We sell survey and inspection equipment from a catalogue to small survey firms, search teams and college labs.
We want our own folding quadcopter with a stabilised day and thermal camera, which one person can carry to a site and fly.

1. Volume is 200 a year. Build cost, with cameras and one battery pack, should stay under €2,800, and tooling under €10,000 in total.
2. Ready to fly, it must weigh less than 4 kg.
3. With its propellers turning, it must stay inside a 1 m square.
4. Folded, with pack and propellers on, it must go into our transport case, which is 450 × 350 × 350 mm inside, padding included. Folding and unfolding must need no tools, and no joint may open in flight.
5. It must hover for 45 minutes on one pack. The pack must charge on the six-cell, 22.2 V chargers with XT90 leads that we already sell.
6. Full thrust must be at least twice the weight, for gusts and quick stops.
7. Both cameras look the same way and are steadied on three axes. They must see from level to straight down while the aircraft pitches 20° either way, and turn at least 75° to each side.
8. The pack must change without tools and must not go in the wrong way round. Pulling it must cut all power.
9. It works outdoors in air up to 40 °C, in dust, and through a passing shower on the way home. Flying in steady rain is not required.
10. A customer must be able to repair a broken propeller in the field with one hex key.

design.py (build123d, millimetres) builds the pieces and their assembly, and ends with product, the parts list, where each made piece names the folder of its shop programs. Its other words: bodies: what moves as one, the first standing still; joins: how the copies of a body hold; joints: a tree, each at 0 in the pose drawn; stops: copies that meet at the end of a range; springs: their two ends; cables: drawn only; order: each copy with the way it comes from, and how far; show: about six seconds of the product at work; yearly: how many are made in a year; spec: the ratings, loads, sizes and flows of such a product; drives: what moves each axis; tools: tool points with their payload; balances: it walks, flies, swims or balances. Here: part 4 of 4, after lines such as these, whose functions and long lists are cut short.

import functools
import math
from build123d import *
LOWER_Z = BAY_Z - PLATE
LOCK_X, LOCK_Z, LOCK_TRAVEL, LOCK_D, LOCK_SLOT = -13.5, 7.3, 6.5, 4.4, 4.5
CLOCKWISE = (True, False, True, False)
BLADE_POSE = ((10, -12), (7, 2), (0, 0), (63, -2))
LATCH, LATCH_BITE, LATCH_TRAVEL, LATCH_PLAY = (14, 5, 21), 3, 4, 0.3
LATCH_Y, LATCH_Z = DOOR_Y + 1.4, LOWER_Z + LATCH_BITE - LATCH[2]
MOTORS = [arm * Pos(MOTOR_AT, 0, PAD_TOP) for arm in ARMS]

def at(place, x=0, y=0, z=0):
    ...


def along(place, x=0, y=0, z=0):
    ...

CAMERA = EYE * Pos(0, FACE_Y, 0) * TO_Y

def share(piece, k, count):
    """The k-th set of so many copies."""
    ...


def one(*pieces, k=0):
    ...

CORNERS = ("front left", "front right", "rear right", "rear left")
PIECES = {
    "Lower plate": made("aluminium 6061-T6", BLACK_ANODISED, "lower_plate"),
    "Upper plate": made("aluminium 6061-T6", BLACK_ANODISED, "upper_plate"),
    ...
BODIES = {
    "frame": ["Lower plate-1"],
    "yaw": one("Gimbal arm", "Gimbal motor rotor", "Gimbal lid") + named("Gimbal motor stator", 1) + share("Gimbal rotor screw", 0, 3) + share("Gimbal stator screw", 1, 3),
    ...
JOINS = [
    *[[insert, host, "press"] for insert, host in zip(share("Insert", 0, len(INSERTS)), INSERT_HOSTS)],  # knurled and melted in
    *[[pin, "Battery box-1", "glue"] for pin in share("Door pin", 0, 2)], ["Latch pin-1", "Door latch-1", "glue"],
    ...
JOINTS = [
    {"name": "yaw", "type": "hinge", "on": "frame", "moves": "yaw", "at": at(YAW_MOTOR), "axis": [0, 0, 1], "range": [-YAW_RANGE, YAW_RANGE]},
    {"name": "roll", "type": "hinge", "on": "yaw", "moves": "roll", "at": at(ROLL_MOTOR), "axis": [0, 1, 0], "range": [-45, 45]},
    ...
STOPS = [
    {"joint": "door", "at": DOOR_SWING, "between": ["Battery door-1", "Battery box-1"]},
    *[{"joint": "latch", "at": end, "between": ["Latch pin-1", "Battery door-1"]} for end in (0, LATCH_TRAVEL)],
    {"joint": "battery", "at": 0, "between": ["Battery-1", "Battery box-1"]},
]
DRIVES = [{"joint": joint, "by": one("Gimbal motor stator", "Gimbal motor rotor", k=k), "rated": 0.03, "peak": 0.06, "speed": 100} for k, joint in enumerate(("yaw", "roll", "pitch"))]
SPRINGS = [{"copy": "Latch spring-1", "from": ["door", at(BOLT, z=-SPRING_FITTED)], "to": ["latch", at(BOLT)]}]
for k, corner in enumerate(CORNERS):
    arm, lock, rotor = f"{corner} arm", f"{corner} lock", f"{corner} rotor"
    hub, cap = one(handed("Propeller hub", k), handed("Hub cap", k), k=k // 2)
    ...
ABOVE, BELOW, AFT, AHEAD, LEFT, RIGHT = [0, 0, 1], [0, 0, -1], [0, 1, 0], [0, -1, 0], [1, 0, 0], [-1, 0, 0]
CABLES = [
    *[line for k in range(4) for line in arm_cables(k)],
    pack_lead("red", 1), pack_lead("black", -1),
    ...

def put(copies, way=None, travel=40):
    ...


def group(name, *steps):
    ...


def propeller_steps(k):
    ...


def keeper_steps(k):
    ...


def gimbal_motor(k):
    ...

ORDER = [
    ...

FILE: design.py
    group("head", put("Camera housing-1"), put("Camera fan-1", AHEAD), put(gimbal_motor(2), LEFT), {"put": share("Gimbal rotor screw", 2, 3), "path": [[-8, 0, 0], [0, -40, 0]]},
          put(one("Pitch bearing inner ring", "Pitch bearing outer ring"), RIGHT), put(share("Fan spacer", 0, 4), AHEAD), put("Camera board-1", AHEAD),
          put("@lenses", AHEAD, 50), put(share("Camera screw", 0, 4), AFT)),
    group("yoke", put("Gimbal yoke-1"), put(gimbal_motor(1), AFT), put(share("Gimbal rotor screw", 1, 3), AHEAD, 50), put("@head", AHEAD, 60),
          put(share("Gimbal stator screw", 2, 3), LEFT), put("Trunnion-1", RIGHT), put("Gimbal lid-2", LEFT), put("Gimbal lid-3", RIGHT)),
    group("gimbal", put("Gimbal arm-1"), put(gimbal_motor(0), ABOVE), put(share("Gimbal rotor screw", 0, 3), BELOW, 60), put("@yoke", AHEAD, 70),
          put(share("Gimbal stator screw", 1, 3), AFT), put("Gimbal lid-1", AFT), put("Gimbal plate-1", ABOVE), put(share("Gimbal stator screw", 0, 3), ABOVE),
          put("Lead bush-1", ABOVE), put("Gimbal controller-1", ABOVE), put(share("Damping ball", 0, 4), ABOVE)),
    put("@gimbal", BELOW, 50), *keeper_steps(0), *keeper_steps(1),
    group("canopy", put("Canopy-1"), put("Arming switch-1", BELOW), put("Switch nut-1", ABOVE)),
    put("@canopy", ABOVE), put(share("Canopy screw", 0, 6), ABOVE),
    *[step for k in range(4) for step in propeller_steps(k)],
    put("Battery-1", AFT, 260),
    group("door", put("Battery door-1"), put(share("Door pad", 0, 2), AHEAD), put("Latch spring-1", ABOVE, 50), put("Door latch-1", ABOVE), put("Latch pin-1", LEFT)),
    {"put": ["@door"], "turn": {"at": [0, LATCH_Y + LATCH[1] / 2, LOWER_Z], "axis": LEFT, "angle": 5.5}, "path": [[0, 0, -LATCH_TRAVEL - 2], [0, 90, 0]]},
    put("Door pin-1", LEFT), put("Door pin-2", RIGHT),
]


def at_all_corners(link, value):
    return {f"{corner} {link}": value for corner in CORNERS}


def spin(turns):
    return {f"{corner} rotor": (-360 if clockwise else 360) * turns for corner, clockwise in zip(CORNERS, CLOCKWISE)}


STRAIGHT = {f"{corner} blade {side + 1}": -BLADE_POSE[k][side] for k, corner in enumerate(CORNERS) for side in (0, 1)}

product = {
    "name": "Folding survey quadcopter drone with gimbal camera",
    "yearly": 200,
    "pieces": PIECES,
    "bodies": BODIES,
    "joins": JOINS,
    "joints": JOINTS,
    "stops": STOPS,
    "springs": SPRINGS,
    "drives": DRIVES,
    "balances": True,
    "tools": [{"on": "Camera face-1", "at": at(CAMERA), "payload_kg": 0}],  # the camera is the whole payload
    "cables": CABLES,
    "order": ORDER,
    "show": [
        {"move": at_all_corners("lock", LOCK_TRAVEL), "seconds": 0.3},
        {"move": at_all_corners("arm", 50), "seconds": 0.9},
        {"move": at_all_corners("arm", 0), "seconds": 0.9},
        {"move": at_all_corners("lock", 0), "seconds": 0.3},
        {"move": {**spin(1), **STRAIGHT}, "seconds": 0.8},
        {"move": {**spin(4), "yaw": 60, "pitch": -35, "roll": 10}, "seconds": 1.2, "steady": True},
        {"move": {**spin(8), "yaw": -60, "pitch": -80, "roll": -10}, "seconds": 1.4, "steady": True},
        {"move": {**spin(11), "yaw": 0, "pitch": 0, "roll": 0}, "seconds": 1, "steady": True},
    ],
    "spec": {"grams": 3500, "volts": 22.2, "watts": 350, "run_hours": 0.75, "use": "outdoor",
             "loads": [{"on": f"Motor mount-{k + 1}", "newtons": 22, "way": along(motor, 0, 0, 1), "at": at(motor)} for k, motor in enumerate(MOTORS)]},
}
